**Kick-off: autonomous floor scrubber**

We clean airports, hospitals and warehouses with our own machines, and our depots repair them. Night crews are hard to find, so we need a scrubber that washes and dries hard indoor floors while it drives itself. Plan for 200 a year.

**Work**
- Scrub a path at least 500 mm wide at 0.7 m/s or more, and leave the floor dry, also in bends.
- Hold at least 50 litres of solution. Rate the running gear for a 65 kg payload.
- Total power is 1,600 W at 24 V. It must run 2.8 hours at that power, then recharge overnight from our 24 V, 20 A chargers, which have selectable charge profiles.

**Where it goes**
- Doorways 1,000 mm wide, goods lifts 1,900 mm deep, and conveyors that hang 1,600 mm over the floor.
- Ramps of 1 in 12. It must climb them, and stand on them without power, however full it is.
- Stairs and loading docks. On a level floor it must stop from full speed before its drive wheels reach an edge.
- Dry mass at most 200 kg, because staff will sometimes push it. They must be able to do so when it is switched off.

**What it will suffer**
- Water and detergent every shift, and knocks from racking and walls.
- People close by. They need a stop button within reach, and somebody will step on whatever sticks out behind.

**Upkeep**
- A cleaner changes the brush and takes off the squeegee without tools.
- A depot fitter exchanges any motor, lift or the electronics with hand tools, and without cutting a cable.
- Clean and dirty water both drain by gravity.

Processes and suppliers are open. Please come back with a layout, the loads behind it, and an honest list of what it doesn't do well.

# The design

## What a full machine asks of its wheels

I estimate 171 kg dry, of which 9 are ballast, 61 litres of solution to the brim and 48 litres of dirty water. The worst case is a refill without draining: 171 + 61 + 48 = 280 kg. A ramp of 1 in 12 then pulls with 280 × 9.81 × 0.083 = 228 N.

The edge of a dock sets the brakes and the sensors. The doorway, lift and conveyors set the outline.

## One disc, two driven wheels, water in the walls

| Choice | Taken | Alternative | Why it loses |
|---|---|---|---|
| Brush | One 560 mm disc | Two 280 mm discs side by side | Saves about 280 mm of length, which a 1,900 mm lift doesn't need, and adds a second gearmotor to repair |
| Drive | Two hub motors, two casters | One steered drive wheel | Needs 228 N × 0.1 m = 23 N m on one wheel, and a steering motor |
| Solution | In the body's hollow wall | Separate tank beside the batteries | 61 litres at 400 wide and 240 high is 635 mm long; batteries and gearmotor leave 375 mm |
| Deck lift | Parallel links | One swinging arm | Hung from the links' pivot, it would hardly lift the brush's rear edge, which is only 5 mm ahead of that pivot |

The brush fills the space ahead of the axle, so no wheel stands there and the weight must stay behind. The batteries give 44 kg × 0.255 m = 11 kg m aft; the solution gives 61 × 0.1 = 6 kg m forward. Two bays hollow the nose to keep water out of it.

The recovery tank sits higher than the batteries, on a ledge 570 mm up, so it can drain by gravity. The lidar stands on top at 1,400 mm, above the handle.

## Tight torque on the ramp, and just enough brake

| Axis | Needs | Has |
|---|---|---|
| Each wheel, on the ramp, before rolling drag | 11.4 N m | 12 N m, 30 peak |
| Brush | 190 N × 0.4 × 0.187 m = 14 N m | 22 N m |
| Deck lift | 190 N × 0.2 m = 38 N m | 750 N × 0.099 m = 74 N m |
| Squeegee lift | 218 N × 0.085 m = 19 N m | 750 N × 0.085 m = 64 N m |

The deck's 190 N, the friction of 0.4 and the squeegee's load are estimates.

With all the weight on the drive wheels, each 20 mm shaft carries 1,370 N, 40 mm outside its clamp. That is 55 N m on 602 mm³, or 91 MPa.

A 14 N m spring brake in each hub gives 280 N, so it holds the ramp. The wheel driver limits travel to 0.8 m/s, and to 0.25 in reverse. On the level the full machine slows at about 1.0 m/s², and stops in 0.32 m plus 0.12 m for 0.15 s of delay. The front drop sensors see the floor 995 mm ahead of the axle.

## A deck and a squeegee that float

Both lifts use the same self-locking actuator with a slotted rod end. Run out, it leaves its pin free in a 42 mm slot. The deck then rests on its own weight and follows the floor and the wear of the bristles: 17 mm down, with 62 mm of lift for transport. A rigid rod would need force control.

The deck sits 45 mm right of centre, which brings the bristles nearer to right-hand walls. A free roller takes knocks at its front corner, and a cranked arm leads them past the thin cover into the deck plate.

The squeegee trails from an upright pin and swings 35 degrees each way, so it follows the wet track in bends. Its bar is 780 mm long, and its ends lead, so water runs to the suction pipe in the middle.

For the foot on the raised bar, the actuator pulls through two springs. Each has 5.2 N/mm and 26 mm of preload, 270 N together, and gives another 26 mm up to 540 N. I expect just under 700 N in the 750 N actuator, to be tested.

## Shapes that 200 a year can pay for

Only the tanks, lid, sensor head and formed covers get moulds or patterns.

| Pieces | Material | Process |
|---|---|---|
| Body, lid, recovery tank | HDPE | Rotomoulded |
| Deck cover, head back; tank cover | ABS; PC | Vacuum formed |
| Frame, battery tray, rear panel | S235 | Laser-cut, bent or welded, powder coated |
| Ballast | S235 | Sawn from flat bar, welded into the frame, powder coated |
| Deck plate, links, lid hinge | S235 | Laser-cut, bent or welded, zinc plated |
| Squeegee arm and bar | Stainless 304 | Laser-cut, bent or rolled, welded |
| Pivot pins | Stainless 420 | Turned |
| Axle blocks, knuckle, brush hub, neck | 6061-T6 | Sawn, milled or turned |
| Sensor brackets, roller arm | 5052-H32 | Laser-cut, bent |
| Head shell | A356 | Sand cast |
| Blades | Natural rubber | Cut from sheet |

Rotomoulding gives the hollow wall in one piece, but the body's deep well needs a collapsible core, whose price at 200 a year is still to be quoted. Full flanks would bulge, so 17 turned HDPE ties are spin-welded across them. Screws go into blind brass threads in spin-welded bosses, so no screw pierces a tank. Flutes and two cones brace the recovery tank against 14 kPa of vacuum; how far its walls still draw in is to be tested.

Motors, actuators, casters, blower, batteries, valves, sensors and hoses are bought.

## Wet outside, dry inside

Two 12.8 V, 200 Ah batteries in series feed the 24 V rail through a 100 A fuse. The contactors, driver and controller board sit in a box on the rear panel, behind a sponge gasket, with a sealing grommet for each cable.

Five loom plugs and a battery plug part the panel from the looms; the drain hose must also be drawn out of the panel's slot. Hub motors, gearmotor, actuators and water valve each have a keyed plug; the blower's leads end in their own loom plug. Suction and drain hoses have 38 mm bore, the solution hose 12 mm.

The two stop buttons, lid switch and drop sensors act through one safety relay. A held button opens the wheel brakes with the key off.

## Built from the frame up

1. Weld the frame with its ballast; fit wheels, casters and rear drop sensors.
2. Pin on the deck with its links and actuator, then the squeegee's knuckle and arm.
3. Fit out the body and lower it onto the frame.
4. Slide in the batteries from behind; add recovery tank and blower.
5. Hinge the lid with its sensor head; fit console, rear cover and handle.
6. Fit the rear panel, plug in the looms, and hang the squeegee.

For service, the brush twists off three lugs, the squeegee bar comes off with two knobs and its hose cuff, and pins are held by clips.

## Where it stands against the brief

- **Path of 500 mm:** met, 560. Drying, also in bends: to be tested.
- **0.7 m/s:** met at 0.8 in normal work. Missed after a refill without draining, when the full recovery tank's switch holds it to 0.3. The board then refuses to scrub until that tank is drained.
- **50 litres:** about 61 to the spout, to be tested by filling. The gauge's scale ends well below that; a sight tube shows more.
- **65 kg payload:** not shown for the shafts. They see 93 MPa with 65 kg instead of 61, before shocks and the notch where their flats end; the motor's maker must name the steel and its fatigue limit. The ramp then asks 11.6 of each wheel's 12 N m before rolling drag, so the motors are to be tested, as is the frame.
- **1,600 W for 2.8 h:** 25.6 V × 200 Ah × 0.9 / 1,600 W = 2.88 h; to be tested. A loss of 3% of capacity uses up that margin, so the batteries must be larger, or we must agree with you when to replace them. Brush and blower are rated at (26 + 28) A × 24 V = 1,296 W; whether all else keeps to the other 304 W is to be measured. Recharge takes about 10 h at 20 A, on a LiFePO4 profile, which your chargers must offer.
- **Doorway, lift, conveyors:** met. Width is 830 mm, or about 880 with the squeegee fully swung; length 1,700; height 1,400.
- **200 kg dry:** 171 estimated, to be weighed.
- **Ramp:** the brakes hold, 280 N against 228. Nose down with both tanks full it stands to an estimated 6.9 degrees, and the ramp has 4.8; to be tested. Climbing leaves only 12 N of rated thrust for rolling drag, so it draws on peak torque; to be tested for heat on your longest ramp. If they overheat, it needs stronger hub motors.
- **Edges on the level:** 0.44 m against 0.995 m seen when it drives forwards; to be tested. The front sensors see nothing behind, so two more on the same relay look straight down behind the casters, at the floor 91 mm past them. That is why reverse is limited to 0.25 m/s, from which it stops in 0.03 + 0.04 = 0.07 m; to be tested.
- **Pushing:** possible with the key off, while the release button is held. The force isn't shown: a brush left down drags with 190 × 0.4 = 76 N by itself, so the push is to be measured in that state, with full tanks. Missed with a flat battery, which can't open the brakes: the release button needs a small battery of its own. Its size, from the current that the brakes take, and its charging are to be worked out. The model doesn't have this battery yet, and its release to the workshop waits for it.
- **Stop button:** met. The console's button can only be reached from behind, so a second one, in series with it, sits on the sensor head's front. It is 1.15 m up, and 0.34 m behind the front edge of the brush cover.
- **Water and detergent:** not shown. The electronics box is to be sprayed, and the polycarbonate tank cover and bare aluminium parts soaked in your detergents.
- **Knocks and feet:** to be tested.
- **Upkeep:** met for brush and squeegee. Motors, lifts and electronics come out by plugs, pins and screws; to be tried in the depot.
- **Draining:** met for dirty water, but for a puddle of about 0.2 litres below the spigot. The tap leaves about 3 litres of solution in the flanks, which need two plugs undone from below.

Weak spots, all of them open; the first two stay so until they are tested:
- Without ballast and with both tanks full, the brakes would slow it at 280 / (271 × 9.81) = 0.105 g, and the casters would lift at an estimated 0.105 g. So two steel blocks, 9 kg together, lie in the caster beam, 0.315 m behind the axle. With the weight taken as high as 0.6 m, the casters then lift at (271 × 0.6 × 0.105 + 9 × 0.315) / (271 × 0.6 + 9 × 0.136) = 0.12 g, and the brakes give 280 / (280 × 9.81) = 0.102 g. That margin is small, so hard stops in this state are to be tested. The ballast costs 7 N of the 19 N of thrust that the ramp would otherwise leave.
- Stops are much longer down a ramp, where only (280 − 228) / 280 = 0.186 m/s² is left. Routes slow it there, and the computer also does so by itself, from the inertial unit's tilt: to 0.4 m/s, from which it stops in 0.49 m, and in reverse to 0.15 m/s, from which it stops in 0.08 m. Both are to be tested.
- The recovery tank holds less than a brimmed solution tank, so such a run may end early to drain. If your rounds don't allow that, the tank must grow; please tell us.
- The body has over fifty welded bosses. Each could leak, so every body is tested with air under water.

design.py (build123d, millimetres) builds the pieces and their assembly, and ends with product, the parts list, where each made piece names the folder of its shop programs. Its other words: bodies: what moves as one, the first standing still; joins: how the copies of a body hold; joints: a tree, each at 0 in the pose drawn; stops: copies that meet at the end of a range; loops: pins that close a linkage; rolls: how it runs on the floor; springs: their two ends; cables: drawn only; order: each copy with the way it comes from, and how far; show: about six seconds of the product at work; along: threaded on before the wire is fixed; carries: the load of its use; yearly: how many are made in a year; spec: the ratings, loads, sizes and flows of such a product; drives: what moves each axis; tools: tool points with their payload. Part 1 of 5:

FILE: design.py
"""Autonomous single-disc floor scrubber: x forward, y left, z up, origin on the floor under the drive axle."""

import math
from collections import defaultdict
from functools import cache

from build123d import *


SIDES = (-1, 1)
UP, DOWN, FORE, AFT, LEFT, RIGHT = (0, 0, 1), (0, 0, -1), (1, 0, 0), (-1, 0, 0), (0, 1, 0), (0, -1, 0)
CUT = Mode.SUBTRACT
STAND = (Align.CENTER, Align.CENTER, Align.MIN)

# ---- Body: a double-walled horseshoe that holds the solution
WALL, EDGE_R = 5, 13
BELLY_Z, CHIN_Z, CHIN_FOOT, CHIN_HEAD = 226, 297, 202, 295
FLANK_HALF, FLANK_TAPER, FLANK_LEAN = 262, 0.026, 0.01  # over the axle at floor level; it narrows to the tail and to the top
NOSE = [(150, 667, -8), (560, 604, 25), (830, 506, 17), (1120, 344, -42)]  # z and x of the corners that the nose's profile rounds off, and the swell of its cheeks
NOSE_PLAN = [(520, 1), (190, 1), (45, 0.8), (0, 0.33)]  # the same in plan: distance behind the tip, share of the width
CHEEK_LENGTH = 620
RIM_Z, RIM_SLOPE = 923, 5.5  # the lid's seat over the axle, and its fall to the front
SHOULDER_FOOT, SHOULDER_TOP = -345, (-438, 1072)
TAIL_TOP, TAIL_SLOPE, TAIL_KNEE_Z, TAIL_FOOT = (-662, 1014), 20, 760, -510
WELL_HALF, WELL_R, WELL_FRONT, WELL_LEAN, MOTOR_BAY_FRONT = 200, 160, 546, 20, 560  # the well is moulded on a collapsible core, whose cheeks draw square to its sides
# Under and over the ledge a bay hollows the nose, so that little water lies ahead of the axle
BAY_PLAN = [(0, 50, 200), (28, 198, 85), (360, 198, 85)]  # distance behind its tip, y and rounding
BAYS, BAY_SILL = {-1: (570, 345, 607), 1: (561, 785, 486)}, (75, 20)  # x of its tip at the ledge, z and x of its tip at the sill; run and rise of the sill's draft
LEDGE_Z, LEDGE_WIDTH, LEDGE_HEIGHT = 570, 32, 36
SPOUT_X, SPOUT_Z = 524, 854
SPOUT = [(38, -260), (84, -115, 400), (94, -30, 20), (110, 0, 11)]  # radius, z and rounding, up to its rolled lip
FILL_X, FILL_D = 556, 90
GAUGE_X, GAUGE_TOP, GAUGE_RECESS, GAUGE_Y = 131, 664, 70, 242
# Three nested sunk panels on each flank. The first ends in a scoop: points (x, z) of its foot and its brow, the brow's rise, and the angle at which its foot dips
SCOOP = [((-110, 915), (-70, 915), 4, 0), ((0, 853), (18, 880), 7, 0), ((88, 792), (116, 834), 12, 14), ((168, 724), (212, 780), 19, 17),
         ((228, 650), (304, 704), 25, 10), ((262, 574), (372, 596), 25, -1), ((266, 496), (334, 480), 19, -3), ((238, 420), (286, 400), 13, -5),
         ((202, 345), (240, 332), 8, -5), ((164, 270), (194, 270), 4, -4)]
# The valley sinks only 3 under the floor, as a deeper one would lock the mould
# Points (x, z) of a panel's swept edge; its depth at x = z = 0, and the depth's gain to the front and to the top
PANELS = [
    ([foot for foot, *_ in SCOOP], -8.4, 0.026, 0.0112),
    ([(-700, 990), (-480, 912), (-280, 815), (-100, 688), (5, 575), (38, 470), (0, 398), (-100, 372), (-300, 355), (-700, 325)], 10, 0.013, -0.002),
    ([(-700, 900), (-480, 820), (-300, 728), (-150, 625), (-68, 548), (-42, 488), (-72, 450), (-160, 440), (-330, 428), (-700, 400)], 19, 0.026, -0.004),
]
PANEL_SLOPE = 23
# Turned ties keep the full flanks from bulging more than 4. Each is spun in from the well and welds under thrust, by a cone in a countersunk seat for every hole that it shuts.
DIMPLES = [(-1, -95, 500, 2), (1, -95, 500, 2), (1, 192, 489, 0)]  # side, x, z and panel of those that pass right through
BLIND_TIES = [(-325, 390, 1), (-170, 403, 1), (55, 385, None), (208, 435, 0), (-320, 625, 2), (-10, 700, None), (205, 635, 0)]  # on each side; solid, so the weld of their end seals nothing
TIES, DIMPLE_TIES = {"Short tie": 34, "Middle tie": 40.5, "Long tie": 50.5, "Foot tie": 55.5}, {"Short dimple tie": 40, "Long dimple tie": 60}  # from the end to the well's wall
TIE_D, TIE_CONE, TIE_HEAD, DIMPLE_BORE, DIMPLE_HOLES = 25, 3, (2, 3), 26, (32, 40)  # the head: its gap over the wall and its height; a dimple's holes: in the outer and the inner skin
HINGE_TUBE_D = 16
DENT_DROP, DENT_R, DENT_DEPTH, PIN_RECESS_R = 30, 4, 3, 13  # a dent under each rear dimple, and one round each lid pin's head
# The flanks meet only over the chin, 71 above their floors, so each has a drain plug in its floor, reached through the pan
G_QUARTER, DRAIN_PLUG_X, DRAIN_PLUG_THREAD, DRAIN_PLUG_HEAD = 13.157, -300, 8, (19, 5)  # G1/4, ISO 228
# Spin-weld bosses, by thread, hole and depth of the cone: the body's hold water, so each has the longest weld that its face has room for
INSERT_KINDS = {"Insert M6": (6, 14, 3), "Edge insert M6": (6, 18, 4), "Wide insert M6": (6, 28, 4), "Insert M8": (8, 18, 4), "Wide insert M8": (8, 22, 4), "Drain boss": (G_QUARTER, 22, 4)}
INSERT_LENGTH, INSERT_THREAD = 17, 13

# ---- Lid
LID_GAP, LID_WALL = 4, 4
LID_TOP_Z, LID_TOP_SLOPE = 1084, 2
LID_HINGE = (-482, 1028)
LID_BUMPER = (300, 224)
# The lid closes with 69 N m against 34 from its gas springs, and a magnetic safety switch under its nose adds 36: it stays shut to 1 g, and 75 N lift it
LATCH_X, LATCH_HALF, LATCH_HEIGHT, KEEPER_HEIGHT, LATCH_GAP, LATCH_WEB, LATCH_SCREW_Y = 655, (12.5, 44), 22, 13, 0.5, 4, 34
LATCH_BRACKET_T, LATCH_WALL_SCREW = 3, (20, 822)
# Rings of corners that the dome rounds off: rise over the seat, share of the height, inset from the flank, nose x, tail x
LID_ROWS = [(0, 0, 15, 446, -318), (0, 0, 3, 460, -335), (24, 0, 3, 460, -356), (0, 0.7, 11, 332, -421), (0, 1, 68, 200, -428), (0, 1, 185, 95, -406)]
# Creases of the dome: points (x, y), depth, run-out
LID_CREASES = [([(-230, 120), (-110, 138), (0, 165), (90, 195), (170, 226)], 4, 36), ([(425, 118), (380, 112), (325, 108), (265, 106), (205, 106)], 3, 24)]
LID_DISH_X, LID_DISH_R = -120, 48
POST_X, POST_Z, POST_SLOPE = 170, 1064, 8
POST_STAY_X, POST_STAY_D = 26, 16  # a tube that roots the post in both skins of the lid

# ---- Recovery tank and blower
TANK_TAIL, TANK_FRONT, TANK_PLAY, TANK_DROP, TANK_WALL = -228, 370, 4, 34, 7
TANK_NOSE_R, TANK_EDGE_R = 90, 10
FLUTE_XS, FLUTE_DEPTH, FLUTE_FLOOR, FLUTE_R = range(-120, 221, 110), 20, 34, 16  # flutes, and cones moulded through from roof to floor, bear the vacuum
TANK_CONES, TANK_CONE = [(125, 0), (240, 0)], (22, 30)
SUMP_HALF, SUMP_STEP, SUMP_DEPTH, SUMP_FALL = 160, 24, 71, (2.5, 3.5)  # the floor hangs between the ledges, and falls aft and to the right, to the drain
STEM_D, STEM_HOLE, STEM_FLANGE, STEM_GRIP = 12, 16, 1.5, 8  # fittings pass a tank's wall in rubber grommets
MOUTH_X, MOUTH_D, MOUTH_CUT_DEPTH, COLLAR_HEIGHT = -55, 210, 42, 12
HOSE_BORE, HOSE_D, HOSE_HOLE, CUFF_LENGTH = 38, 45, 56, 56
INLET, OUTLET, DRAIN = (100, 856), (-85, 868), (-120, 535)  # y and z of the tank's ports; the first two lie above the water
FULL_Z = 780  # the tank's level switch trips while the float is still 40 from its seat, out of the suction's reach
DRAIN_Y, DRAIN_LOOP, DRAIN_PARK_Z, DRAIN_BEND, DRAIN_SAG = -138, (-964, 606), 890, 120, (195, 72)
DRAIN_RISE = (-335, -450)  # parked, the hose climbs here; laid down, it drops to the foot of a slot in the rear panel and falls all the way
BEAD_D, BEAD_LENGTH, CLIP_SQUEEZE = 40, 8, 0.4  # each hose is clamped behind a bead
DRAIN_SLOT, DRAIN_SLOT_VS = 52, (10, 90)
SHELF_TAIL, SHELF_HALF, SHELF_T = -440, 194, 2
STAY_FOOT, STAY_HEAD = (-400, 625), (-396, 992)  # the gas springs' lever falls off as the lid's weight does
LEDGE_SCREW_Y, STAY_SCREW_PITCH = 184, 44
SHELF_SCREWS = [(x, s * LEDGE_SCREW_Y) for x in (STAY_FOOT[0] - STAY_SCREW_PITCH / 2, STAY_FOOT[0] + STAY_SCREW_PITCH / 2, -315) for s in SIDES]
TANK_SCREW_YS, TANK_SCREW_Z = (62, 140), 30  # the shelf's lip holds the tank
BLOWER_X, BLOWER_LENGTH, BLOWER_FOOT_R, EXHAUST_HEADING, ELBOW_LEG = -318, 190, 85, 135, 82  # it stands on end, inlet up
MOUNT_D, MOUNT_HEIGHT = 25, 20

# ---- Frame and running gear
PAN_TAIL, PAN_HEEL, PAN_FRONT, PAN_HALF, PAN_T = -465, -420, 180, 236, 4
PAN_UNDER = BELLY_Z - PAN_T
BELLY_Y = 219
BODY_SCREWS = [(x, s * BELLY_Y) for x in (-400, -130, 125) for s in SIDES]
DRAIN_PLUGS = [(DRAIN_PLUG_X, s * BELLY_Y) for s in SIDES]
PAN_GROMMETS = [(-160, s * 184) for s in SIDES]
PAN_SOCKETS = [(-100, s * 184) for s in SIDES]  # the hub motors plug in here from below
PAN_WINDOWS = [((-360, -270), (20, 146)), ((-235, -100), (20, 122))]  # x and y of those under the batteries, on each side
WHEEL_D, TYRE_WIDTH, TRACK = 200, 55, 480
AXLE_D, AXLE_FLATS, AXLE_BLOCK_Y, AXLE_SCREW_X, AXLE_CAP_T = 20, 16, 180, 22, 16
BEAM_T, BEAM_HALF, AXLE_BEAM_Z, AXLE_BEAM_WIDTH, CASTER_BEAM_WIDTH = 4, 202, 130, 104, 124
WELD_NUT_HOLE = {6: 8, 8: 10.5}  # DIN 929
RAIL_Y, RAIL_HEIGHT = 138, 45
AXLE_BEAM_WINDOWS, CASTER_BEAM_WINDOWS = ([(-108, 18), (50, 124)], (28, 72)), ([(-124, -44), (44, 124)], (36, 90))  # y and heights
PAN_TAIL_WINDOW = ((-446, -390), (50, 146))
CASTER_X, CASTER_Y, CASTER_D, CASTER_TRAIL, CASTER_HEIGHT = -404, 127, 80, 45, 112
CASTER_BEAM_X, SWING_WEB_HALF, CASTER_EAR, CASTER_BEAM_HALF = -315, 72, 38, 188  # two ears reach aft past the squeegee's pivot
CASTER_SCREWS = [(x, y) for x in (-25, 25) for y in (-35, 35)]
BALLAST, BALLAST_Y = (100, 145, 40), 105.5  # two blocks in the caster beam, 9 kg together, keep the casters down in a hard stop
BATTERY, BATTERY_X, POLE_Y = (172, 330, 236), (-341, -168), 125  # 12.8 V 200 Ah in a case of BCI group 31
POLE_STUD = (226, 242)
POLES = {"plus": (0, 1, 152), "rear link": (0, -1, 0), "front link": (1, -1, 180), "minus": (1, 1, 140)}  # battery, side and the heading of its one lug
TRAY_T, STRAP_T, STRAP_HALF, STRAP_GAP = 2, 3, 45, 4
STRAP_SCREWS = [(-448, s * 28) for s in SIDES]
PIN_D, PIN_HOLE, BUSH_BORE, BUSH_D = 12, 12.3, 12.1, 14
BUSH_ROOM, PIN_PLAY = 1.6, 1.5  # a bush's flange with its play; end play between a pin's clips

# ---- Brush deck and its parallel links
DECK_X, DECK_Y, DECK_Z, DECK_T = 385, -45, 128, 4
COVER = [(328, 30), (300, 82, 14), (254, 82, 8), (240, 102, 10), (208, 108, 8), (194, DECK_Z, 10)]  # radius, z, rounding
COVER_WALL = 3.1  # formed from 4 mm sheet
COVER_SCREWS, ROLLER_ARM_SCREWS = [(-125, -48), (-125, 48), (76, 48)], [(78, -44), (48, -63)]
BRUSH_D, BRISTLE, BRISTLE_SPLAY, BRUSH_TOP = 560, 45, 26, 63
LUG_R, LUG_D, LUG_TURN, DRIVE_PLATE_T, HUB_TOP, HUB_SCREW_R, GEARBOX_SCREW_R, SHAFT_D = 70, 12, 22, 4, 116, 40, 35, 20
DRIVE_PLATE_R, FINGER_ANGLE, FINGER_SLIT, PIP_R, PIP_ANGLE, PIP_CATCH = 81.5, 55, 4, 3, 2.8, 0.6
TROUGH_R, TROUGH_LIP = 190, 12
ROLLER_D, ROLLER_HEIGHT, ROLLER_BORE, ROLLER_JOURNAL, ROLLER_BRACKET_T, ROLLER_ARM_T = 125, 22, 12, 13.3, 8, 5
DECK_ROLLER_R, DECK_ROLLER_ANGLE, ROLLER_SCREWS = 335, -48, [(273, -28), (273, 28)]
ELBOW_R, ELBOW_ANGLE = 166, 12
LINK_X, LINK_ZS, LINK_LENGTH, LINK_T, LINK_DROOP, CHEEK_HALF, TOWER_T = 100, (190, 280), 200, 8, 7, 80, 5
DECK_LIFT, DECK_WEAR = 18, 5  # degrees at the links: 62 mm up, and 17 mm down for a worn brush
# Each actuator only lifts, and always runs from end switch to end switch. Run out, it leaves its pin free in a slot: the deck then floats on its
# own weight of 190 N, from 18 below the wheels' floor to 62 above it, and the squeegee rests on its tail wheels
ACTUATOR_SHUT, ACTUATOR_STROKE, ACTUATOR_SLOT = 195, 40, 42
DECK_REACH = 226  # the deck actuator's length as it takes up the load

# ---- Squeegee
BAR_HALF, BAR_Z, BAR_T, BAR_WALL_HEIGHT, BAR_WALL_T = 390, 60, 3, 32, 5
BAR_FRONT, BAR_REAR = (-738, 900), (-792, 720)  # x in the middle and radius of the faces that carry the blades
BAR_X = (BAR_FRONT[0] + BAR_REAR[0]) / 2
BLADE_T, BLADE_HEIGHT, BLADE_STRAP_T, BLADE_SCREW_Z = 3, 58, 1.5, 45
BLADE_SCREWS = [-362, -270, -162, -54, 54, 162, 270, 362]
END_BLADE_Y, END_BLADE_WIDTH, END_BLADE_T = 384, 26.5, 5
BAR_ROLLER, BAR_KNOB, TAIL_WHEEL, TAIL_WHEEL_D, TAIL_BRACKET_HEIGHT = (-683, 352), (-759, 100), (-818, 180), 50, 50
SWING, SQUEEGEE_LIFT, SQUEEGEE_PRESS, BUMPER_HEIGHT, BUMPER_STEM = 35, 13, 1.5, 4, 8
SWING_STOP_X, SWING_STOP_Z, SWING_STOP_T = -40, 126, 8
KNUCKLE_FRONT, KNUCKLE_BACK, KNUCKLE_HALF, KNUCKLE_Z, KNUCKLE_HEIGHT, KNUCKLE_SLOT = 18, -52, 25, 77, 126, 16
LIFT_PIN_X, LIFT_PIN_ZS, ARM_ROD, ARM_T = -36, (92, 185), (197, 8), 5
ARM_TUBE, ARM_TUBE_WALL, ARM_TUBE_LENGTH, ARM_CROSS_X = 25, 1.5, 240, -702
# The actuator lifts the arm through two springs, preloaded to 270 N against the bar's 200. A foot on the raised bar presses it to the floor
# within their travel, with 520 N in the springs and at most 680 in the actuator
RELIEF_TRAVEL, RELIEF_Y, RELIEF_SCREW, SPRING_BLOCK, SPRING_SEAT_TOP = 26, 18.4, 130, ((-11, 19), 8, 10), 11
RELIEF_WIRE, RELIEF_D, RELIEF_COILS, RELIEF_FREE, RELIEF_FITTED = 2.4, 15, 28, 138, 112  # 5.2 N/mm

# ---- Handle, rear covers and electronics
HANDLE_D, HANDLE_WALL, HANDLE_HALF, HANDLE_BEND = 25, 2, 217, 60
HANDLE_FOOT_Z, HANDLE_KNEE_Z, HANDLE_GRIP, HANDLE_SCREW_ZS = 835, 1060, (-935, 1176), (862, 920, 978)
PANEL_Z, PANEL_HALF, PANEL_HEIGHT, PANEL_T = 515, 228, 424, 2
PANEL_SCREWS = [(s * 218, v) for s in SIDES for v in (-190, -30, 190)]
BOX_Y, BOX_HALF, BOX_HEIGHT, BOX_DEPTH, BOX_T = 28, 139, 364, 85, 1
BOX_SCREWS = [(BOX_Y + a * 100, b * 195) for a in SIDES for b in SIDES]
BOARD, BOARD_AT, STANDOFF = (180, 110, 1.6), (BOX_Y, 110), 10
BOARD_HOLES = [(x, y) for x in (-84, 0, 84) for y in (-49, 49)]
# Plugs of the controller board
PLUGS = {
    **{name: (x, -45) for name, x in {"valve": -70, "blower coil": -56, "brush coil": -42, "drive coil": -28, "wheel CAN": -13, "safety": 22, "converter": 50, "supply": 70}.items()},
    "deck lift": (-80, -25), "squeegee lift": (-80, 0), "sensors": (-78, 28), "tank empty": (81, -20), "tank full": (81, -2), "head CAN": (80, 18), "key": (68, 45), "display": (40, 45),
}
CONTACTOR_US, CONTACTOR_V = {"main": -76, "blower": -30, "brush": 16, "drive": 62}, -128
# Every cable leaves the rear panel by one of six plugs, which a hand reaches under the panel or from the open lid. None feeds more than one large motor
SOCKETS, SOCKET = {"right": (-184, -184), "deck": (-152, -184), "left": (183, -184), "top": (183, 184), "blower": (-183, 184), "battery": (-60, -222)}, (28, 46, 64)
LOOMS = [name for name in SOCKETS if name != "battery"]
# Round connectors at the motors and the valve, by thread: across flats, z of the socket's mouth, grip of the plug, z of its end
ROUND_PLUGS, SOCKET_STEM, SOCKET_FLANGE = {22: (27, 22, 8, 54), 12: (16, 12, 7, 36)}, 8, 3
# Bought units on the rear panel: places, size, pitch of their two screws
UNITS = {
    "Wheel driver": ([(-22, -15)], (150, 97, 31), 70), "Converter": ([(118, -15)], (74, 74, 32), 50), "Minus bar": ([(67, -15)], (22, 98, 30), 48),
    "Contactor": ([(CONTACTOR_US[name], CONTACTOR_V) for name in ("main", "blower", "brush")], (42, 76, 62), 56), "Drive contactor": ([(CONTACTOR_US["drive"], CONTACTOR_V)], (42, 76, 62), 56),
    "Fuse holder": ([(134, CONTACTOR_V)], (36, 84, 40), 60), "Safety relay": ([(99, CONTACTOR_V)], (23, 84, 60), 60),
    "Loom socket": ([SOCKETS[name] for name in LOOMS], SOCKET, 16), "Battery socket": ([SOCKETS["battery"]], SOCKET, 16),
}
# Their M8 studs, each with room for two lugs under its nut, and the branch fuses
STUDS, STUD_LENGTH, LUG_T = {"Contactor": (-22, 22), "Drive contactor": (-22, 22), "Minus bar": (-36, -12, 12, 36), "Fuse holder": (-28,)}, 18, 3
BRANCH_FUSES = {"charge": -4, "release": 13, "board": 30}
CHARGE_SOCKET, REAR_SONAR, BREAKERS = (-150, 146), (182, -100), [(-181, -50), (-183, 84)]
# Two walls, welded to the panel and to each other, ring the electronics; the cover squeezes a sponge gasket on their rim by 30%
BOX_WALL_T, BOX_WALL_INSET, BOX_LIP, GASKET_WIDTH, GASKET_T, GASKET_GAP, GASKET_CORNERS = 1.5, 8, 13, 12, 5, 3.5, (8, 2)
# Each cable is pushed through a sealing grommet before its ends are crimped: place along and over the panel, diameter
GATES = {
    -1: {"plus": (-104, 66, 9), "right wheel": (-83, 66, 8), "minus": (-76, 24, 9), "signals": (-62, 66, 9), "drop stop": (-68, 46, 4), "brush return": (-46, 52, 6), "brush": (-29, 62, 6),
         "blower": (126, 52, 6), "blower return": (127, 69, 6), "charge plus": (143, 52, 6), "charge minus": (160, 52, 6), "interlock": (151, 68, 4)},
    1: {"left wheel": (-76, 66, 8), "rear sonar": (-62, 46, 4), "lid switch": (-57, 66, 4), "left sonar": (-40, 66, 4), "tank empty": (-23, 66, 4),
        "head supply": (68, 48, 6), "stop": (77, 66, 5), "release": (94, 64, 4), "tank full": (101, 46, 4), "head CAN": (119, 48, 5), "key": (136, 46, 5), "display": (140, 64, 5)},
}
GATE_HOLES = {4: 12, 5: 12, 6: 12, 8: 16, 9: 16}
COWL_FRONT, COWL_LAP, COWL_HALF, COWL_SCREWS = -74, 26, 192, [(14, y) for y in (-160, 0, 160)]  # it roofs the gap between console and lid
COWL_SEAL_D, COWL_SEAL_HALF = 12, 168
CONSOLE_FRONT, CONSOLE_LENGTH, CONSOLE_DEPTH, COVER_T = -505, 208, 42, 2
CONSOLE_SCREWS = [(35, -30), (115, -30)]
STOP_BUTTON, KEY_SWITCH, RELEASE_BUTTON, DISPLAY = (90, 130), (90, -125), (150, -125), (105, 0)
BACK_FOOT, BACK_SLOPE, BACK_LENGTH = (-568, 734), 27.5, 296
BACK_SCREWS, SUCTION_HOLE, EXHAUST_Y, HOLDER_SCREW = [(36, 56), (186, 78)], 88, 20, 270
VALVE_X, VALVE_Z, WATER_LINE = 25, 262, {"Tap": 14, "Water filter": 102, "Water valve": 206}
UNION_LENGTH, UNION_FACE, FILTER_LENGTH, FILTER_D, FILTER_REST_Y = 40, 26, 64, 28, 40  # a union ahead of filter and valve frees each without turning it
SIGHT_TUBE, FLANK_BOLT, GAUGE_LENGTH = ((-471, 475), (-515, 780)), (-404, 281), 356

# ---- Sensors
SIDE_BRACKET_T, NOSE_BRACKET_T, HOLDER_T = 4, 3, 3
BRACKET_T, CLINCH_HOLE, SONAR_D, SENSOR_D = 2, 5.4, 22, 16  # the sensors have M22 and M16 barrels
SIDE_SONAR_X, SIDE_SONAR_Y, SIDE_SONAR_ZS = -226, 277, (143, 224, 255)  # z of its foot, its eye and its top
SIDE_SONAR_SCREWS = [(-13, 186), (13, 186)]
NOSE_SONARS, NOSE_SONAR_HEIGHT, NOSE_SONAR_EYE = [(482, -242, -77), (612, -84, -22), (612, 84, 22), (482, 242, 77)], 81, -58  # x, y, heading
NOSE_SONAR_SCREWS = [(-28, -42), (-28, 42)]
# Drop sensors hang close under the chin, and look over the raised deck at the floor: x, y, heading
DROP_SENSORS = [(376, -258, -85), (590, -184, -25), (590, 184, 25), (376, 258, 85)]
DROP_DIP, DROP_WEB, DROP_EYE, DROP_SCREWS = 30, 20, 16, [(-26, -19), (-26, 19)]
TAIL_EYE = (-540, 205, 182)  # two more look straight down, 91 behind the casters' wheels: x, y, and z of the plate's middle
HEAD_AT, HEAD_LEAN = (203, 0, 1135), 3
HEAD_HALF, HEAD_CENTRE, HEAD_SEAM, HEAD_TAIL, HEAD_HEIGHT, HEAD_BASE_T = 117, 30, -109, -156, 181, 8
HEAD_DRAFT = 1.5  # the pattern must leave the sand
HEAD_SHOULDER, HEAD_CROWN, CROWN_FALL = (153, 54), (52, 100), 7  # z and radius of the one, distance from the middle and radius of the other; both fall to the front
HEAD_BACK_R, HEAD_BACK_DRAFT, HEAD_BACK_GAP = 18, 3, 1.8
HEAD_WALL, CRADLE_PLAY, HEAD_BACK_WALL, HEAD_BACK_SCREW_ZS, HEAD_STRUT_SCREWS = 5, 0.1, 2.6, (40, 120), [(HEAD_TAIL + 22, s * 14) for s in SIDES]
HATCH_X, HATCH_Z, HATCH_SCREW, HATCH_FRAME_T = -43, 68, 45, 4
VENT_X, VENT_Z, VENT_WIDTH, VENT_R, VENT_Y = (-78, 10), 129, 6, 31.5, -135  # the slot over the hatch ends in arcs
LENSES = [(-56, 86), (0, 62), (56, 86)]  # heading, z
HEAD_STOP_Z, HEAD_STOP_SINK, HEAD_STOP_WALL = 20, 1.3, 3.5  # the second stop button, under the middle camera: its flat's depth, and the wall left there
LAMP_X, LAMP_Z, LAMP_D = -129, 11, 10
LIDAR_X, LIDAR_D, LIDAR_SEAT, LIDAR_HEIGHT, LIDAR_DOWEL = -6, 109, 4, 72, 44
NECK_X, NECK, NECK_HEIGHT, NECK_PIVOT, NECK_SCREW, NECK_BORE, NECK_SHIM, POST_T = -34, 64, 46, 28, 22, 25, 1, 4
POST_SCREWS = [(x, y) for x in (-44, 44) for y in (-16, 16)]
HEAD_MODULES = {"Inertial unit": (60, 35), "Radio": (60, -35)}
HINGE_PLATE_X, HINGE_SCREWS, HINGE_T, LID_OPENING = -240, [(x, s * 177) for x in (-40, 130, 300) for s in SIDES], 4, 72
LID_STOP_R, LID_STOP_ANGLE = 45, -43


# ---------------------------------------------------------------- ways of drawing


def tan(degrees):
    return math.tan(math.radians(degrees))


def polar(r, degrees, about=(0, 0)):
    return about[0] + r * math.cos(math.radians(degrees)), about[1] + r * math.sin(math.radians(degrees))


def outline(*corners):
    """A sketch through corners (x, y) or (x, y, radius)."""
    with BuildSketch() as sketch:
        with BuildLine():
            Polyline(*[c[:2] for c in corners], close=True)
        make_face()
        for x, y, radius in (c for c in corners if len(c) > 2):
            fillet(sketch.vertices().sort_by_distance((x, y, 0))[0], radius)
    return sketch.sketch


def drawn_in(corners, inset):
    """The corners (x, y, radius) of a convex outline, which run anticlockwise, moved inward."""
    points = [complex(*c[:2]) for c in corners]
    ways = [(b - a) / abs(b - a) for a, b in zip([points[-1], *points], [*points, points[0]])]
    moved = [p + 1j * inset * (a + b) / (1 + (b / a).real) for p, a, b in zip(points, ways, ways[1:])]
    return [(p.real, p.imag, c[2] - inset) for p, c in zip(moved, corners)]


def facing(at, way, x=None):
    """A place whose z axis points that way."""
    way = Vector(way).normalized()
    x = Vector(x or (FORE if abs(way.X) < 0.7 else LEFT))
    return Plane(at, x_dir=x - way * x.dot(way), z_dir=way).location


def at(place, *point):
    """Where a point of a place lies."""
    return tuple((place * Pos(*point)).position)


def axis_of(place, local=UP):
    return tuple(Vector(at(place, *local)) - place.position)


def side_view(place, x, z):
    """A point of the machine's side view, in the x and z of a place."""
    return at(place.inverse(), x, 0, z)[::2]


def bend_radius(t):
    return 4 if t == 3 else t


def folded(t, *points):
    """The section of a bent sheet. One face runs through the points, and the metal lies to its left."""
    points = [complex(*p) for p in points]
    ways = [(b - a) / abs(b - a) for a, b in zip(points, points[1:])]
    near, far = [], []
    for p, a, b in zip(points, [ways[0], *ways], [*ways, ways[-1]]):
        q, turn = p + 1j * t * (a + b) / (1 + (b / a).real), (b / a).imag
        radii = [(), ()] if abs(turn) < 1e-9 else [(bend_radius(t) + t,), (bend_radius(t),)][:: 1 if turn > 0 else -1]
        near.append((p.real, p.imag, *radii[0]))
        far.append((q.real, q.imag, *radii[1]))
    return outline(*near, *far[::-1])


def cheeks(t, half, x0, x1, *corners):
    """Bends two like cheeks up from a plate that lies on z = 0, along x0 to x1. Their outline runs on from x1 through the corners (x, z)."""
    root = t + bend_radius(t)
    quarter = Face(Wire.make_circle(root), [Wire.make_circle(root - t)]) & Face.make_rect(root, root).moved(Pos(root / 2, -root / 2))
    bend = Solid.extrude((Plane.YZ.offset(x0) * Pos(half - root, root) * quarter).face(), (x1 - x0, 0, 0))
    cheek = Solid.extrude((Plane.XZ.offset(-half) * outline((x0, root), (x1, root), *corners)).face(), (0, -t, 0))
    add([bend, cheek, bend.mirror(Plane.XZ), cheek.mirror(Plane.XZ)])


def flat_half(t, half):
    """Half the width of the flat between two cheeks."""
    return half - t - bend_radius(t)


def turned(*corners, mode=Mode.ADD):
    """Revolves corners (radius, z) about z."""
    revolve(Plane.XZ * outline(*corners), Axis.Z, mode=mode)


def under(corners, depth):
    """The half section of a cap through corners (radius, z, rounding), or of the room that lies depth under it (over it, if negative)."""
    (r, foot), top = corners[0], corners[-1][1]
    points = [complex(*c[:2]) for c in corners] + [complex(0, top)]
    ways = [(b - a) / abs(b - a) for a, b in zip(points, points[1:])]
    section = [(0, foot), (r - depth / ways[0].imag, foot)]
    for point, corner, a, b in zip(points[1:], corners[1:], ways, ways[1:]):
        q = point + 1j * depth * (a + b) / (1 + (b / a).real)
        section.append((q.real, q.imag, corner[2] - depth * math.copysign(1, (b / a).imag)))
    return section + [(0, top - depth)]


def ring(bore, outside, z0, z1, mode=Mode.ADD):
    turned((bore / 2, z0), (outside / 2, z0), (outside / 2, z1), (bore / 2, z1), mode=mode)


def rod(d, start, end, mode=Mode.ADD):
    way = Vector(end) - Vector(start)
    add(Solid.make_cylinder(d / 2, way.length, Plane(facing(start, way))), mode=mode)


def block(xs, ys, zs, r=0, mode=Mode.ADD):
    """A block between two x, two y and two z (one number stands for plus and minus), with upright edges of radius r."""
    (x0, x1), (y0, y1), (z0, z1) = [sorted(v) if isinstance(v, tuple) else (-v, v) for v in (xs, ys, zs)]
    corners = [(x0, y0), (x1, y0), (x1, y1), (x0, y1)]
    extrude(Pos(0, 0, z0) * outline(*[(*c, r) if r else c for c in corners]), z1 - z0, dir=UP, mode=mode)


def hexagon(across, z0, z1, mode=Mode.ADD):
    extrude(Pos(0, 0, z0) * outline(*[polar(across / math.sqrt(3), 60 * k) for k in range(6)]), z1 - z0, dir=UP, mode=mode)


def holes(d, points, z0=-300, z1=300):
    """Holes along z."""
    add([Solid.make_cylinder(d / 2, z1 - z0, Plane((x, y, z0))) for x, y in points], mode=CUT)


def cross_holes(d, points, y0=-300, y1=300):
    """Holes along y, at points (x, z)."""
    add([Solid.make_cylinder(d / 2, y1 - y0, Plane((x, y0, z), z_dir=LEFT)) for x, z in points], mode=CUT)


def ports(listed):
    """Holes (place, diameter, depth) through a moulded wall."""
    add([Solid.make_cylinder(d / 2, depth + 2, Plane(place).offset(-depth)) for place, d, depth in listed], mode=CUT)


def circle_of(r, count, start=0):
    return [polar(r, start + 360 * k / count) for k in range(count)]


def creases(part):
    """The edges of a solid at which its faces meet at an angle."""
    beside = defaultdict(list)
    for face in part.faces():
        for edge in face.edges():
            beside[edge].append(face)
    return [e for e, f in beside.items() if len(f) == 2 and f[0].normal_at(e @ 0.5).get_angle(f[1].normal_at(e @ 0.5)) > 8]


def crescent(skin, points, way, deep, run_out, depth):
    """The body that cuts a swept crease into a skin: steep at one side, running out at the other, and fading at both ends."""
    path, sections = Edge.make_spline(points), []
    for k in range(9):
        spot, normal = min(skin.find_intersection_points(Axis(path @ (k / 8), way)), key=lambda hit: (hit[0] - path @ (k / 8)).length)
        across, swell = (path % (k / 8)).cross(normal).normalized(), math.sin(math.pi * k / 8)
        valley = spot - normal * (depth + (deep + 1) * swell - 1)
        sections.append(Wire.make_polygon([valley, valley + (normal + across * 2.2) * (deep + 4), valley + (normal - across * (run_out / deep)) * (deep + 4)]))
    return Solid.make_loft(sections)


# ---------------------------------------------------------------- moulded skins

TAIL_KNEE = (TAIL_TOP[0] + (TAIL_TOP[1] - TAIL_KNEE_Z) * tan(TAIL_SLOPE), TAIL_KNEE_Z)


def rim_z(x):
    return RIM_Z - x * tan(RIM_SLOPE)


def flank_y(x, z):
    return FLANK_HALF + FLANK_TAPER * x - FLANK_LEAN * z


def panel_y(x, z, panel=-1):
    return flank_y(x, z) - PANELS[panel][1] - PANELS[panel][2] * x - PANELS[panel][3] * z


def on_flank(side, x, z, sunk=0, panel=None):
    """A place on a flank or on the floor of one of its panels, with z outward."""
    point = lambda x, z: Vector(x, side * (flank_y(x, z) if panel is None else panel_y(x, z, panel)), z)
    return facing(point(x, z), (point(x, z + 1) - point(x, z)).cross(point(x + 1, z) - point(x, z)) * side) * Pos(0, 0, -sunk)


def inside(radius, depth):
    """The radius inside a moulded corner, where the melt gathers a little."""
    return radius - 0.8 * depth


def spans(points, closed):
    """Arcs (start, corner, end) that round each corner of a polygon from mid-side to mid-side."""
    ends = [(a + b) / 2 for a, b in zip([points[-1], *points], [*points, points[0]])]
    if not closed:
        points, ends = points[1:-1], [points[0], *ends[2:-2], points[-1]]
    return list(zip(ends, points, ends[1:]))


def sunk(patch, depth):
    """The 3 x 3 corners of the patch that lies depth under another."""
    face = Face.make_bezier_surface(patch)
    cornered = lambda a, m, b: [a, 2 * m - (a + b) / 2, b]
    lines = [cornered(*[face.position_at(u, v) - face.normal_at(u, v) * depth for u in (0, 0.5, 1)]) for v in (0, 0.5, 1)]
    return [cornered(*line) for line in zip(*lines)]


def rounded_off(rings, closed, depth=0):
    """A smooth solid inside rings of corners. The first and last ring are flat; a flat back shuts open rings."""
    rows = [spans(ring, closed) for ring in rings]
    columns = [[[list(line) for line in patch] for patch in zip(*[spans([row[k][m] for row in rows], False) for m in range(3)])] for k in range(len(rows[0]))]
    columns = [[sunk(patch, depth) if depth else patch for patch in column] for column in columns]
    faces = []
    for patch in (patch for column in columns for patch in column):
        face = Face.make_bezier_surface(patch)
        flat = all(abs((p - patch[0][0]).dot(face.normal_at(0.5, 0.5))) < 1e-7 for line in patch for p in line)
        sides = [patch[0], patch[2], *[[line[m] for line in patch] for m in (0, 2)]]
        faces.append(Face(Wire([arc(*side) for side in sides])) if flat else face)
    for end in (0, -1):
        back = [] if closed else [Edge.make_line(rings[end][-1], rings[end][0])]
        faces.append(Face(Wire([arc(*[line[end] for line in column[end]]) for column in columns] + back)))
    if not closed:
        faces.append(Face(Wire.make_polygon([rings[0][0], rings[0][-1], rings[-1][-1], rings[-1][0]])))
    return Solid(Shell(faces)).clean()


def arc(start, corner, end):
    return Edge.make_bezier(start, corner, end) if (corner - start).cross(end - start).length > 1e-6 else Edge.make_line(start, end)


@cache
def hull(depth):
    rings = []
    for z, nose, swell in NOSE:
        half = [(-760, 1, 1), (nose - CHEEK_LENGTH, 1, 1), *[(nose - back - depth * (0.99 if share < 0.5 else 0.76 if share < 1 else 0.2), share, 1 if share == 1 else share * 0.9) for back, share in NOSE_PLAN]]
        half = [Vector(x, flank_y(x, z) * share - depth * inward, z) for x, share, inward in half]
        half[3] += Vector(0, swell, 0)
        rings.append([Vector(p.X, -p.Y, p.Z) for p in half] + half[::-1])
    return rounded_off(rings, closed=False)


def well_plan(front, inset, tail=-800):
    half = WELL_HALF - inset
    return outline((tail, -half), (front - inset, -half, WELL_R - inset), (front - inset, half, WELL_R - inset), (tail, half))


def bay(way, depth):
    """The room that hollows the nose under (-1) or over (1) the ledge."""
    (ledge_tip, sill_z, sill_tip), (run, rise) = BAYS[way], BAY_SILL
    ledge_z = LEDGE_Z - LEDGE_HEIGHT * (way < 0)

    def rim(z, tip_z, inset):
        tip = ledge_tip + (sill_tip - ledge_tip) * (tip_z - ledge_z) / (sill_z - ledge_z)
        side = [(tip - back, *rest) for back, *rest in BAY_PLAN]
        corners = [*side, *[(x, -y, r) for x, y, r in side[::-1]]]
        return (Pos(0, 0, z) * outline(*drawn_in(corners, inset - depth))).wire()

    foot, knee = ledge_z - way * depth, sill_z + way * 0.8 * depth
    with BuildPart() as room:
        add(Solid.make_loft([rim(foot, foot, 0), rim(knee, knee, 0), rim(knee + way * rise, knee, run)], ruled=True))
        fillet(room.edges().filter_by(lambda e: abs(e.center().Z - knee) < 0.1), 5 + 1.05 * depth)
    return room.part


def well(depth):
    """The room between the body's flanks, with its bays and the ledge that carries the recovery tank."""
    low, high = LEDGE_Z - LEDGE_HEIGHT + depth, LEDGE_Z - depth
    at_ledge = lambda e: e.center().X > -790 and all(low - 1 < (e @ t).Z < high + 1 for t in (0, 1))
    at_bay = lambda e: e.center().X > 0 and CHIN_Z < e.center().Z < SPOUT_Z and not at_ledge(e)
    with BuildPart() as room:
        extrude(Pos(0, 0, low) * well_plan(MOTOR_BAY_FRONT, -depth), 400, dir=DOWN)
        extrude(Pos(0, 0, high) * well_plan(WELL_FRONT + depth * tan(WELL_LEAN), -depth), 650, dir=(-tan(WELL_LEAN), 0, 1))
        add([bay(way, depth) for way in BAYS])
        fillet([e for e in creases(room.part) if at_bay(e)], inside(7, depth))
        fillet(room.edges().filter_by(at_ledge), 5 + 0.9 * depth)
        extrude(Pos(0, 0, low - 20) * well_plan(WELL_FRONT, LEDGE_WIDTH - depth), 80, dir=UP)
        fillet([e for e in creases(room.part) if at_ledge(e)], 13 - 0.92 * depth)
    return room.part


def sunk_panel(panel, depth):
    """The body that cuts one sunk panel into the left flank."""
    edge, rims = Edge.make_spline([(x, 0, z) for x, z in PANELS[panel][0]]), []
    marks = [edge.param_at_point((x, 0, z)) for x, z in PANELS[panel][0]]
    for rise in (0, 22):
        points = [edge @ t + (edge % t).cross(Vector(LEFT)) * (rise / tan(PANEL_SLOPE) + depth * tan(PANEL_SLOPE / 2)) for t in marks]
        points = [Vector(p.X, panel_y(p.X, p.Z, panel) + rise - depth, p.Z) for p in points]
        rims.append(Wire([Edge.make_spline(points, parameters=marks), Edge.make_line(points[-1], points[0])]))
    return Solid.make_loft(rims, ruled=True)


def scooped_panel(depth):
    """The body that cuts the front panel into the left flank: its floor dips into a round valley and sweeps up to the brow."""
    sections = []
    for foot, brow, rise, dip in SCOOP:
        tail, foot, brow = [Vector(x, panel_y(x, z, 0), z) for x, z in ((-800, foot[1]), foot, brow)]
        out, across = Vector(LEFT), brow - foot
        bed = Edge.make_bezier(foot, foot + across / 2 - out * across.length / 2 * tan(dip), brow + out * rise)
        points = [foot - out * depth, *[bed @ (k / 4) + (bed % (k / 4)).cross(across.cross(out).normalized()) * depth for k in range(1, 5)]]
        sections.append(Wire([Edge.make_line(tail - out * depth, points[0]), Edge.make_spline(points, parameters=list(range(5)))]))
    floor, valley = [Solid.extrude(face, out * 40) for face in Shell.make_loft(sections).faces()]
    return floor.fuse(valley)


def core(corners, depth):
    """A round core of a mould, with the plastic that lies depth thick on it."""
    with BuildPart() as p:
        turned(*under(corners, -depth))
    return p.part


@cache
def body_skin(depth=0):
    """The body's mould face, or the face that lies depth under it."""
    *neck, (lip, top, rounding) = SPOUT
    with BuildPart() as spout:
        turned(*under([*neck, (lip, top, rounding + 0.08 * depth)], depth))  # the melt gathers in the lip
    with BuildPart() as recess:
        with BuildSketch(Plane.XZ.offset(GAUGE_Y - depth)):
            with Locations((GAUGE_X, GAUGE_TOP - 300)):
                SlotOverall(600 + 2 * depth, GAUGE_RECESS + 2 * depth, rotation=90)
        extrude(amount=60)
        fillet(recess.faces().sort_by(Axis.Y)[-1].edges(), 3 + 1.1 * depth)
    with BuildPart() as body:
        add(hull(depth))
        with BuildSketch(Plane.XZ):
            add(outline((TAIL_FOOT, BELLY_Z, 70), (CHIN_FOOT, BELLY_Z, 50), (CHIN_HEAD, CHIN_Z, 60), (700, CHIN_Z), (700, rim_z(700)),
                        (SHOULDER_FOOT, rim_z(SHOULDER_FOOT), 20), (*SHOULDER_TOP, 26), (*TAIL_TOP, 26), (*TAIL_KNEE, 200)))
            if depth:
                offset(amount=-depth)
        extrude(amount=300, both=True, mode=Mode.INTERSECT)
        fillet(creases(body.part), EDGE_R - 0.92 * depth)
        add(Pos(SPOUT_X, 0, SPOUT_Z) * Rot(0, 0, 180) * spout.part)
        fillet(creases(body.part), 6 + depth)
        add(well(depth), mode=CUT)
        fillet(creases(body.part), 9.5 - 0.83 * depth)
        for cut in [scooped_panel(depth), *[sunk_panel(k, depth) for k in (1, 2)]]:
            add([cut, cut.mirror(Plane.XZ)], mode=CUT)
        add(recess.part, mode=CUT)
        fillet([e for e in creases(body.part) if recess.part.distance_to(e @ 0.5) < 0.1], 10.5 - depth)
        for seats, r in ((DENT_SEATS, DENT_R), (LID_PIN_SEATS, PIN_RECESS_R)):
            add([seat * FLIP * core([(r + 8, -6), (r, 0, 2)], depth) for seat in seats], mode=CUT)
    return body.part


def lid_top(x):
    return LID_TOP_Z - x * tan(LID_TOP_SLOPE)


POST_LAND = Pos(POST_X, 0, POST_Z) * Rot(0, POST_SLOPE, 0)


@cache
def dome(depth):
    rings = []
    for rise, share, inset, nose, tail in LID_ROWS:
        plan = [(tail, 0.76), (tail, 1), (tail + 50, 1), *[(nose - back * (1 - inset / 330), wide) for back, wide in NOSE_PLAN]]
        half = [Vector(x, (flank_y(x, RIM_Z) - inset) * wide, (rim_z(x) + LID_GAP) * (1 - share) + rise + share * lid_top(x)) for x, wide in plan]
        rings.append([Vector(p.X, -p.Y, p.Z) for p in half] + half[::-1])
    return rounded_off(rings, closed=True, depth=depth)


@cache
def lid_skin(depth=0):
    """The lid's mould face, or the face that lies depth under it."""
    with BuildPart() as lid:
        add(dome(depth))
        split(bisect_by=Plane(POST_LAND).offset(-depth), keep=Keep.BOTTOM)  # the flat land under the post
        for points, deep, run_out in LID_CREASES:
            cut = crescent(dome(0), [(x, y, 1200) for x, y in points], DOWN, deep, run_out, depth)
            add([cut, cut.mirror(Plane.XZ)], mode=CUT)
        dish = Pos(LID_DISH_X, 0, lid_top(LID_DISH_X) - DENT_DEPTH) * Rot(0, LID_TOP_SLOPE, 0) * FLIP
        add(dish * core([(LID_DISH_R + 16, -6), (LID_DISH_R, 0, 6)], depth), mode=CUT)
    return lid.part


TANK_TOP = Pos(MOUTH_X, 0, rim_z(MOUTH_X) - TANK_DROP) * Rot(0, RIM_SLOPE, 0)
SUMP_TAIL = TANK_TAIL + SUMP_STEP
SUMP_FLOOR = facing((SUMP_TAIL, DRAIN[0], LEDGE_Z - SUMP_DEPTH), (-tan(SUMP_FALL[0]), -tan(SUMP_FALL[1]), 1))
TANK_LEAN = Rot(*SUMP_FLOOR.orientation)
COLLAR = [(MOUTH_D / 2 + 38, -12), (MOUTH_D / 2 + 20, COLLAR_HEIGHT, 9)]  # round the mouth


def tank_plan(step, half, radii, flute_xs, depth):
    """A fluted outline whose ends lie a step inside the tank's."""
    tail, front, floor = TANK_TAIL + step, TANK_FRONT - step, FLUTE_FLOOR / 2
    flute = [(-floor - FLUTE_DEPTH, 0), (-floor, FLUTE_DEPTH), (floor, FLUTE_DEPTH), (floor + FLUTE_DEPTH, 0)]
    side = [*[(tail + deep, y, FLUTE_R) for y, deep in flute[2:]], (tail, half, radii[0]),
            *[(middle + x, half - deep, FLUTE_R) for middle in flute_xs for x, deep in flute],
            (front, half, radii[1]), *[(front - deep, -y, FLUTE_R) for y, deep in flute[:2]]]
    with BuildSketch() as plan:
        add(outline(*side, *[(x, -y, r) for x, y, r in side[::-1]]))
        if depth:
            offset(amount=-depth)
    return plan.sketch


@cache
def tank_skin(depth=0):
    """The recovery tank's mould face, or the face that lies depth under it."""
    with BuildPart() as sump:
        extrude(Pos(0, 0, LEDGE_Z + 40) * tank_plan(SUMP_STEP, SUMP_HALF, (14, TANK_NOSE_R - SUMP_STEP), [], depth), 150, dir=DOWN)
        split(bisect_by=Plane(SUMP_FLOOR).offset(depth))
        fillet(creases(sump.part), inside(TANK_EDGE_R, depth))
    with BuildPart() as tank:
        extrude(Pos(0, 0, LEDGE_Z + depth) * tank_plan(0, WELL_HALF - TANK_PLAY, (24, TANK_NOSE_R), FLUTE_XS, depth), 450, dir=UP)
        split(bisect_by=Plane(TANK_TOP).offset(-depth), keep=Keep.BOTTOM)
        fillet(creases(tank.part), inside(TANK_EDGE_R, depth))
        add([sump.part, TANK_TOP * core(COLLAR, -depth)])
        fillet(creases(tank.part), 4 + depth)
        with Locations(*[(x, y, LEDGE_Z - SUMP_DEPTH) for x, y in TANK_CONES]):
            Cone(TANK_CONE[0] + depth, TANK_CONE[1] + depth, 420, align=STAND, mode=CUT)
        fillet(creases(tank.part), inside(TANK_EDGE_R, depth))
    return tank.part


# ---------------------------------------------------------------- places worked out from the sizes

DECK = Pos(DECK_X, DECK_Y, 0)
DECK_PINS = [polar(LINK_LENGTH, -LINK_DROOP, (LINK_X, z)) for z in LINK_ZS]
DECK_ROD_PIN = polar(LINK_LENGTH / 2, -LINK_DROOP, (LINK_X, LINK_ZS[1]))
TOWER_PIN = (DECK_ROD_PIN[0], DECK_ROD_PIN[1] + DECK_REACH)
DECK_ACTUATOR = Pos(TOWER_PIN[0], DECK_Y, TOWER_PIN[1])
LINK_INSIDE = CHEEK_HALF + BUSH_ROOM

CASTER_AXLE = (CASTER_X - CASTER_TRAIL, CASTER_D / 2)
SWING_BRACKET_TOP = KNUCKLE_HEIGHT + 2 + BEAM_T
SWING_WEB = CASTER_BEAM_X - CASTER_BEAM_WIDTH / 2
SWING_X = SWING_WEB - BEAM_T - 33
SWING_BUMPERS = [facing((SWING_X + SWING_STOP_X, s * KNUCKLE_HALF, SWING_STOP_Z), (0, s, 0)) for s in SIDES]
LIFT_X = SWING_X + LIFT_PIN_X

ARM_PIN, KNUCKLE_PIN, ARM_ROD_PIN = (LIFT_X, LIFT_PIN_ZS[0]), (LIFT_X, LIFT_PIN_ZS[1]), (LIFT_X - ARM_ROD[0], LIFT_PIN_ZS[0] + ARM_ROD[1])
ARM_REACH = math.dist(KNUCKLE_PIN, ARM_ROD_PIN)
ARM_ACTUATOR = facing((LIFT_X, 0, LIFT_PIN_ZS[1]), (ARM_ROD[0], 0, LIFT_PIN_ZS[1] - ARM_ROD_PIN[1]), UP)
ARM_Z, ARM_HALF = BAR_Z + BAR_T, KNUCKLE_HALF + BUSH_ROOM + ARM_T
RELIEF = Pos(ARM_ROD_PIN[0], 0, ARM_ROD_PIN[1])
RELIEF_SEATS = [RELIEF * facing((SPRING_BLOCK[0][1], s * RELIEF_Y, 0), FORE) for s in SIDES]  # where each spring stands on its block

TAIL_LEAN = (TAIL_FOOT - TAIL_KNEE[0]) / (TAIL_KNEE_Z - BELLY_Z)
PANEL = facing((TAIL_FOOT - TAIL_LEAN * (PANEL_Z - BELLY_Z), 0, PANEL_Z), (1, 0, TAIL_LEAN), LEFT)  # z points into the machine
CONSOLE_SLOPE = math.degrees(math.atan2(SHOULDER_TOP[1] - TAIL_TOP[1], SHOULDER_TOP[0] - TAIL_TOP[0]))
CONSOLE = Pos(CONSOLE_FRONT, 0, TAIL_TOP[1] + (CONSOLE_FRONT - TAIL_TOP[0]) * tan(CONSOLE_SLOPE) - 2) * Rot(0, 0, 180) * Rot(0, CONSOLE_SLOPE, 0)  # x runs aft
BACK = Pos(BACK_FOOT[0], 0, BACK_FOOT[1]) * Rot(0, 0, 180) * Rot(0, BACK_SLOPE - 90, 0)  # x runs up the rear cover, z into the machine
HOLDER_KNEE = at(BACK, HOLDER_SCREW - 24, 0, 0)[::2]
DRAIN_END = HOLDER_KNEE[0] + 6
POLE_Z = BELLY_Z + TRAY_T + POLE_STUD[0]
LUGS = {name: Pos(BATTERY_X[k], s * POLE_Y, POLE_Z) * Rot(0, 0, heading) for name, (k, s, heading) in POLES.items()}
BLOWER = Pos(BLOWER_X, OUTLET[0], LEDGE_Z + SHELF_T + MOUNT_HEIGHT + BLOWER_LENGTH)
BLOWER_FEET = [at(BLOWER, x, y, 0)[:2] for x, y in circle_of(BLOWER_FOOT_R, 3, 60)]
NOZZLE = Rot(0, 0, EXHAUST_HEADING) * facing((0, -45, -68), FORE)
EXHAUST = BLOWER * NOZZLE
STRAP_Z = TRAY_T + BATTERY[2] + STRAP_GAP
HINGE_HALF = WELL_HALF - 2
STAY_Y = HINGE_HALF - HINGE_T - 14.5  # a weld nut, a sleeve's foot and half its journal
STAYS = {s: facing((STAY_FOOT[0], s * STAY_Y, STAY_FOOT[1]), (STAY_HEAD[0] - STAY_FOOT[0], 0, STAY_HEAD[1] - STAY_FOOT[1])) for s in SIDES}
HEAD = Pos(HEAD_AT) * Rot(0, HEAD_LEAN, 0)
LIDAR_LAND = Pos(LIDAR_X, 0, HEAD_HEIGHT) * Rot(0, CROWN_FALL, 0) * Pos(0, 0, LIDAR_SEAT)
LIDAR = HEAD * LIDAR_LAND
NECK_TOP = HEAD * Pos(NECK_X, 0, -HEAD_BASE_T)
HINGE_PLATE = Pos(HINGE_PLATE_X, 0, rim_z(HINGE_PLATE_X) + LID_GAP) * Rot(0, RIM_SLOPE, 0) * Rot(180, 0, 0)  # z points down from the lid
GAUGE = facing((GAUGE_X, -GAUGE_Y, GAUGE_TOP - 4), RIGHT)
KEEPER = HINGE_PLATE * Pos(LATCH_X, 0)
LATCH = KEEPER * Pos(0, 0, KEEPER_HEIGHT + LATCH_GAP + LATCH_HEIGHT) * Rot(180, 0, 0)
LATCH_SCREWS = [(0, s * LATCH_SCREW_Y) for s in SIDES]
GAUGE_PORTS = (-40, 30 - GAUGE_LENGTH)
POST_STAY = POST_LAND * Pos(POST_STAY_X, 0)
LID_DEPTH = round((Plane(HINGE_PLATE).intersect(Axis(POST_STAY)) - POST_STAY.position).length)
NOSE_BRACKETS = [Pos(x, y, CHIN_Z) * Rot(0, 0, heading) for x, y, heading in NOSE_SONARS]
DROP_BRACKETS = [Pos(x, y, CHIN_Z) * Rot(0, 0, heading) for x, y, heading in DROP_SENSORS]
DROP_SEAT = facing((0, 0, -DROP_WEB), (1, 0, -tan(DROP_DIP)), LEFT) * Pos(0, -DROP_EYE)
TAIL_EYES = {s: facing((TAIL_EYE[0], s * TAIL_EYE[1], TAIL_EYE[2] - BEAM_T / 2), DOWN) for s in SIDES}
FLIP, UPRIGHT = Rot(180, 0, 0), Rot(90, 0, 0)
WATER_VALVE = facing((VALVE_X, WELL_HALF - WATER_LINE["Water valve"], VALVE_Z), RIGHT)
TERMINAL_SEAT, ACTUATOR_SEAT, COIL_SEAT = facing((-72, -22, 228), RIGHT), facing((28, -18, -46), RIGHT), facing((0, 58, 25), LEFT)  # of the sockets in gearmotor, actuator and valve
BRUSH_SOCKET, VALVE_SOCKET = DECK * Pos(0, 0, DECK_Z + DECK_T) * TERMINAL_SEAT, WATER_VALVE * COIL_SEAT
DECK_SOCKET, ARM_SOCKET = DECK_ACTUATOR * ACTUATOR_SEAT, ARM_ACTUATOR * ACTUATOR_SEAT
WHEEL_SOCKETS = {s: Pos(x, y, BELLY_Z + SOCKET_FLANGE) * FLIP for s, (x, y) in zip(SIDES, PAN_SOCKETS)}


def on_well(side, x, z, out=0):
    """A place on a flank's inner wall, with z into the well."""
    return facing((x, side * (WELL_HALF - out), z), (0, -side, 0))


def tie_for(end, kinds):
    """The tie that reaches from this end to the well's wall; its countersink's depth makes up the rest."""
    return min(kinds, key=lambda name: abs(WELL_HALF + kinds[name] - abs(end.position.Y)))


def on_nose(y, z):
    """A place on the well's leaning front wall, with z into the well."""
    return facing((WELL_FRONT - (z - LEDGE_Z) * tan(WELL_LEAN), y, z), (-1, 0, -tan(WELL_LEAN)))


def on_tail(side, z):
    """A place on the slanted end of a flank, under the handle."""
    return facing((TAIL_TOP[0] + (TAIL_TOP[1] - z) * tan(TAIL_SLOPE), side * HANDLE_HALF, z), (-1, 0, -tan(TAIL_SLOPE)))


def on_panel(u, v):
    """A unit's place on the rear panel; those in its upper half stand on their heads, and the battery socket lies across."""
    return PANEL * Pos(u, v) * Rot(0, 0, 90 if (u, v) == SOCKETS["battery"] else 180 if v > 0 else 0)


def head_half(z):
    return HEAD_HALF - z * tan(HEAD_DRAFT)


def on_head(heading, z, x=HEAD_CENTRE):
    """A place on the head's wall, in the head's own frame."""
    r = head_half(z + (polar(head_half(z), heading, (x, 0))[0] - LIDAR_X) * tan(CROWN_FALL))
    return facing((*polar(r, heading, (x, 0)), z), (*polar(1, heading, (tan(HEAD_DRAFT) * tan(CROWN_FALL), 0)), tan(HEAD_DRAFT)))


def hatch_seats(side, row):
    """The upper (1) or lower (-1) screws on a side of the head."""
    return [on_head(90 * side, HATCH_Z, HATCH_X) * Pos(s * HATCH_SCREW, -side * row * HATCH_SCREW) for s in SIDES]


def tank_port(y, z):
    return facing((TANK_TAIL if z > LEDGE_Z else SUMP_TAIL, y, z), AFT)


def handle_corners():
    half = lambda s: [at(on_tail(s, HANDLE_FOOT_Z), 0, 0, HANDLE_D / 2), at(on_tail(s, HANDLE_KNEE_Z), 0, 0, HANDLE_D / 2), (HANDLE_GRIP[0], s * HANDLE_HALF, HANDLE_GRIP[1])]
    return half(-1) + half(1)[::-1]


def on_bar(face, y, out=0, z=BLADE_SCREW_Z):
    """A place on the squeegee's front or rear face, with z away from the bar."""
    x, r = face
    way = Vector(-math.sqrt(r * r - y * y), y, 0) / r
    return facing(Vector(x + r, 0, z) + way * r, way if face == BAR_REAR else -way) * Pos(0, 0, out)


END_SEATS = [facing(at(on_bar(BAR_REAR, y, -END_BLADE_WIDTH / 2, 0), 0, 0, 0), UP, axis_of(on_bar(BAR_REAR, y))) for y in (-END_BLADE_Y, END_BLADE_Y)]
BELLY_SEATS = [facing((x, y, BELLY_Z), DOWN) for x, y in BODY_SCREWS]
DRAIN_SEATS = [facing((x, y, BELLY_Z), DOWN) for x, y in DRAIN_PLUGS]
HANDLE_SEATS = [on_tail(s, z) for s in SIDES for z in HANDLE_SCREW_ZS]
FLANK_SEATS = [on_flank(s, *FLANK_BOLT) for s in SIDES]
CHIN_SEATS = [bracket * Pos(x, y) * FLIP for bracket in NOSE_BRACKETS for x, y in NOSE_SONAR_SCREWS]
DROP_BRACKET_SEATS = [bracket * Pos(x, y) * FLIP for bracket in DROP_BRACKETS for x, y in DROP_SCREWS]
LEDGE_SEATS = [Pos(x, y, LEDGE_Z) for x, y in SHELF_SCREWS]
PANEL_SEATS = [PANEL * Pos(u, v) * FLIP for u, v in PANEL_SCREWS]
CONSOLE_SEATS = [on_well(s, *at(CONSOLE, x, 0, z)[::2]) for s in SIDES for x, z in CONSOLE_SCREWS]
BACK_SEATS = [on_well(s, *at(BACK, x, 0, z)[::2]) for s in SIDES for x, z in BACK_SCREWS]
STOP_SEATS = [on_well(s, *polar(LID_STOP_R, LID_STOP_ANGLE, LID_HINGE)) for s in SIDES]
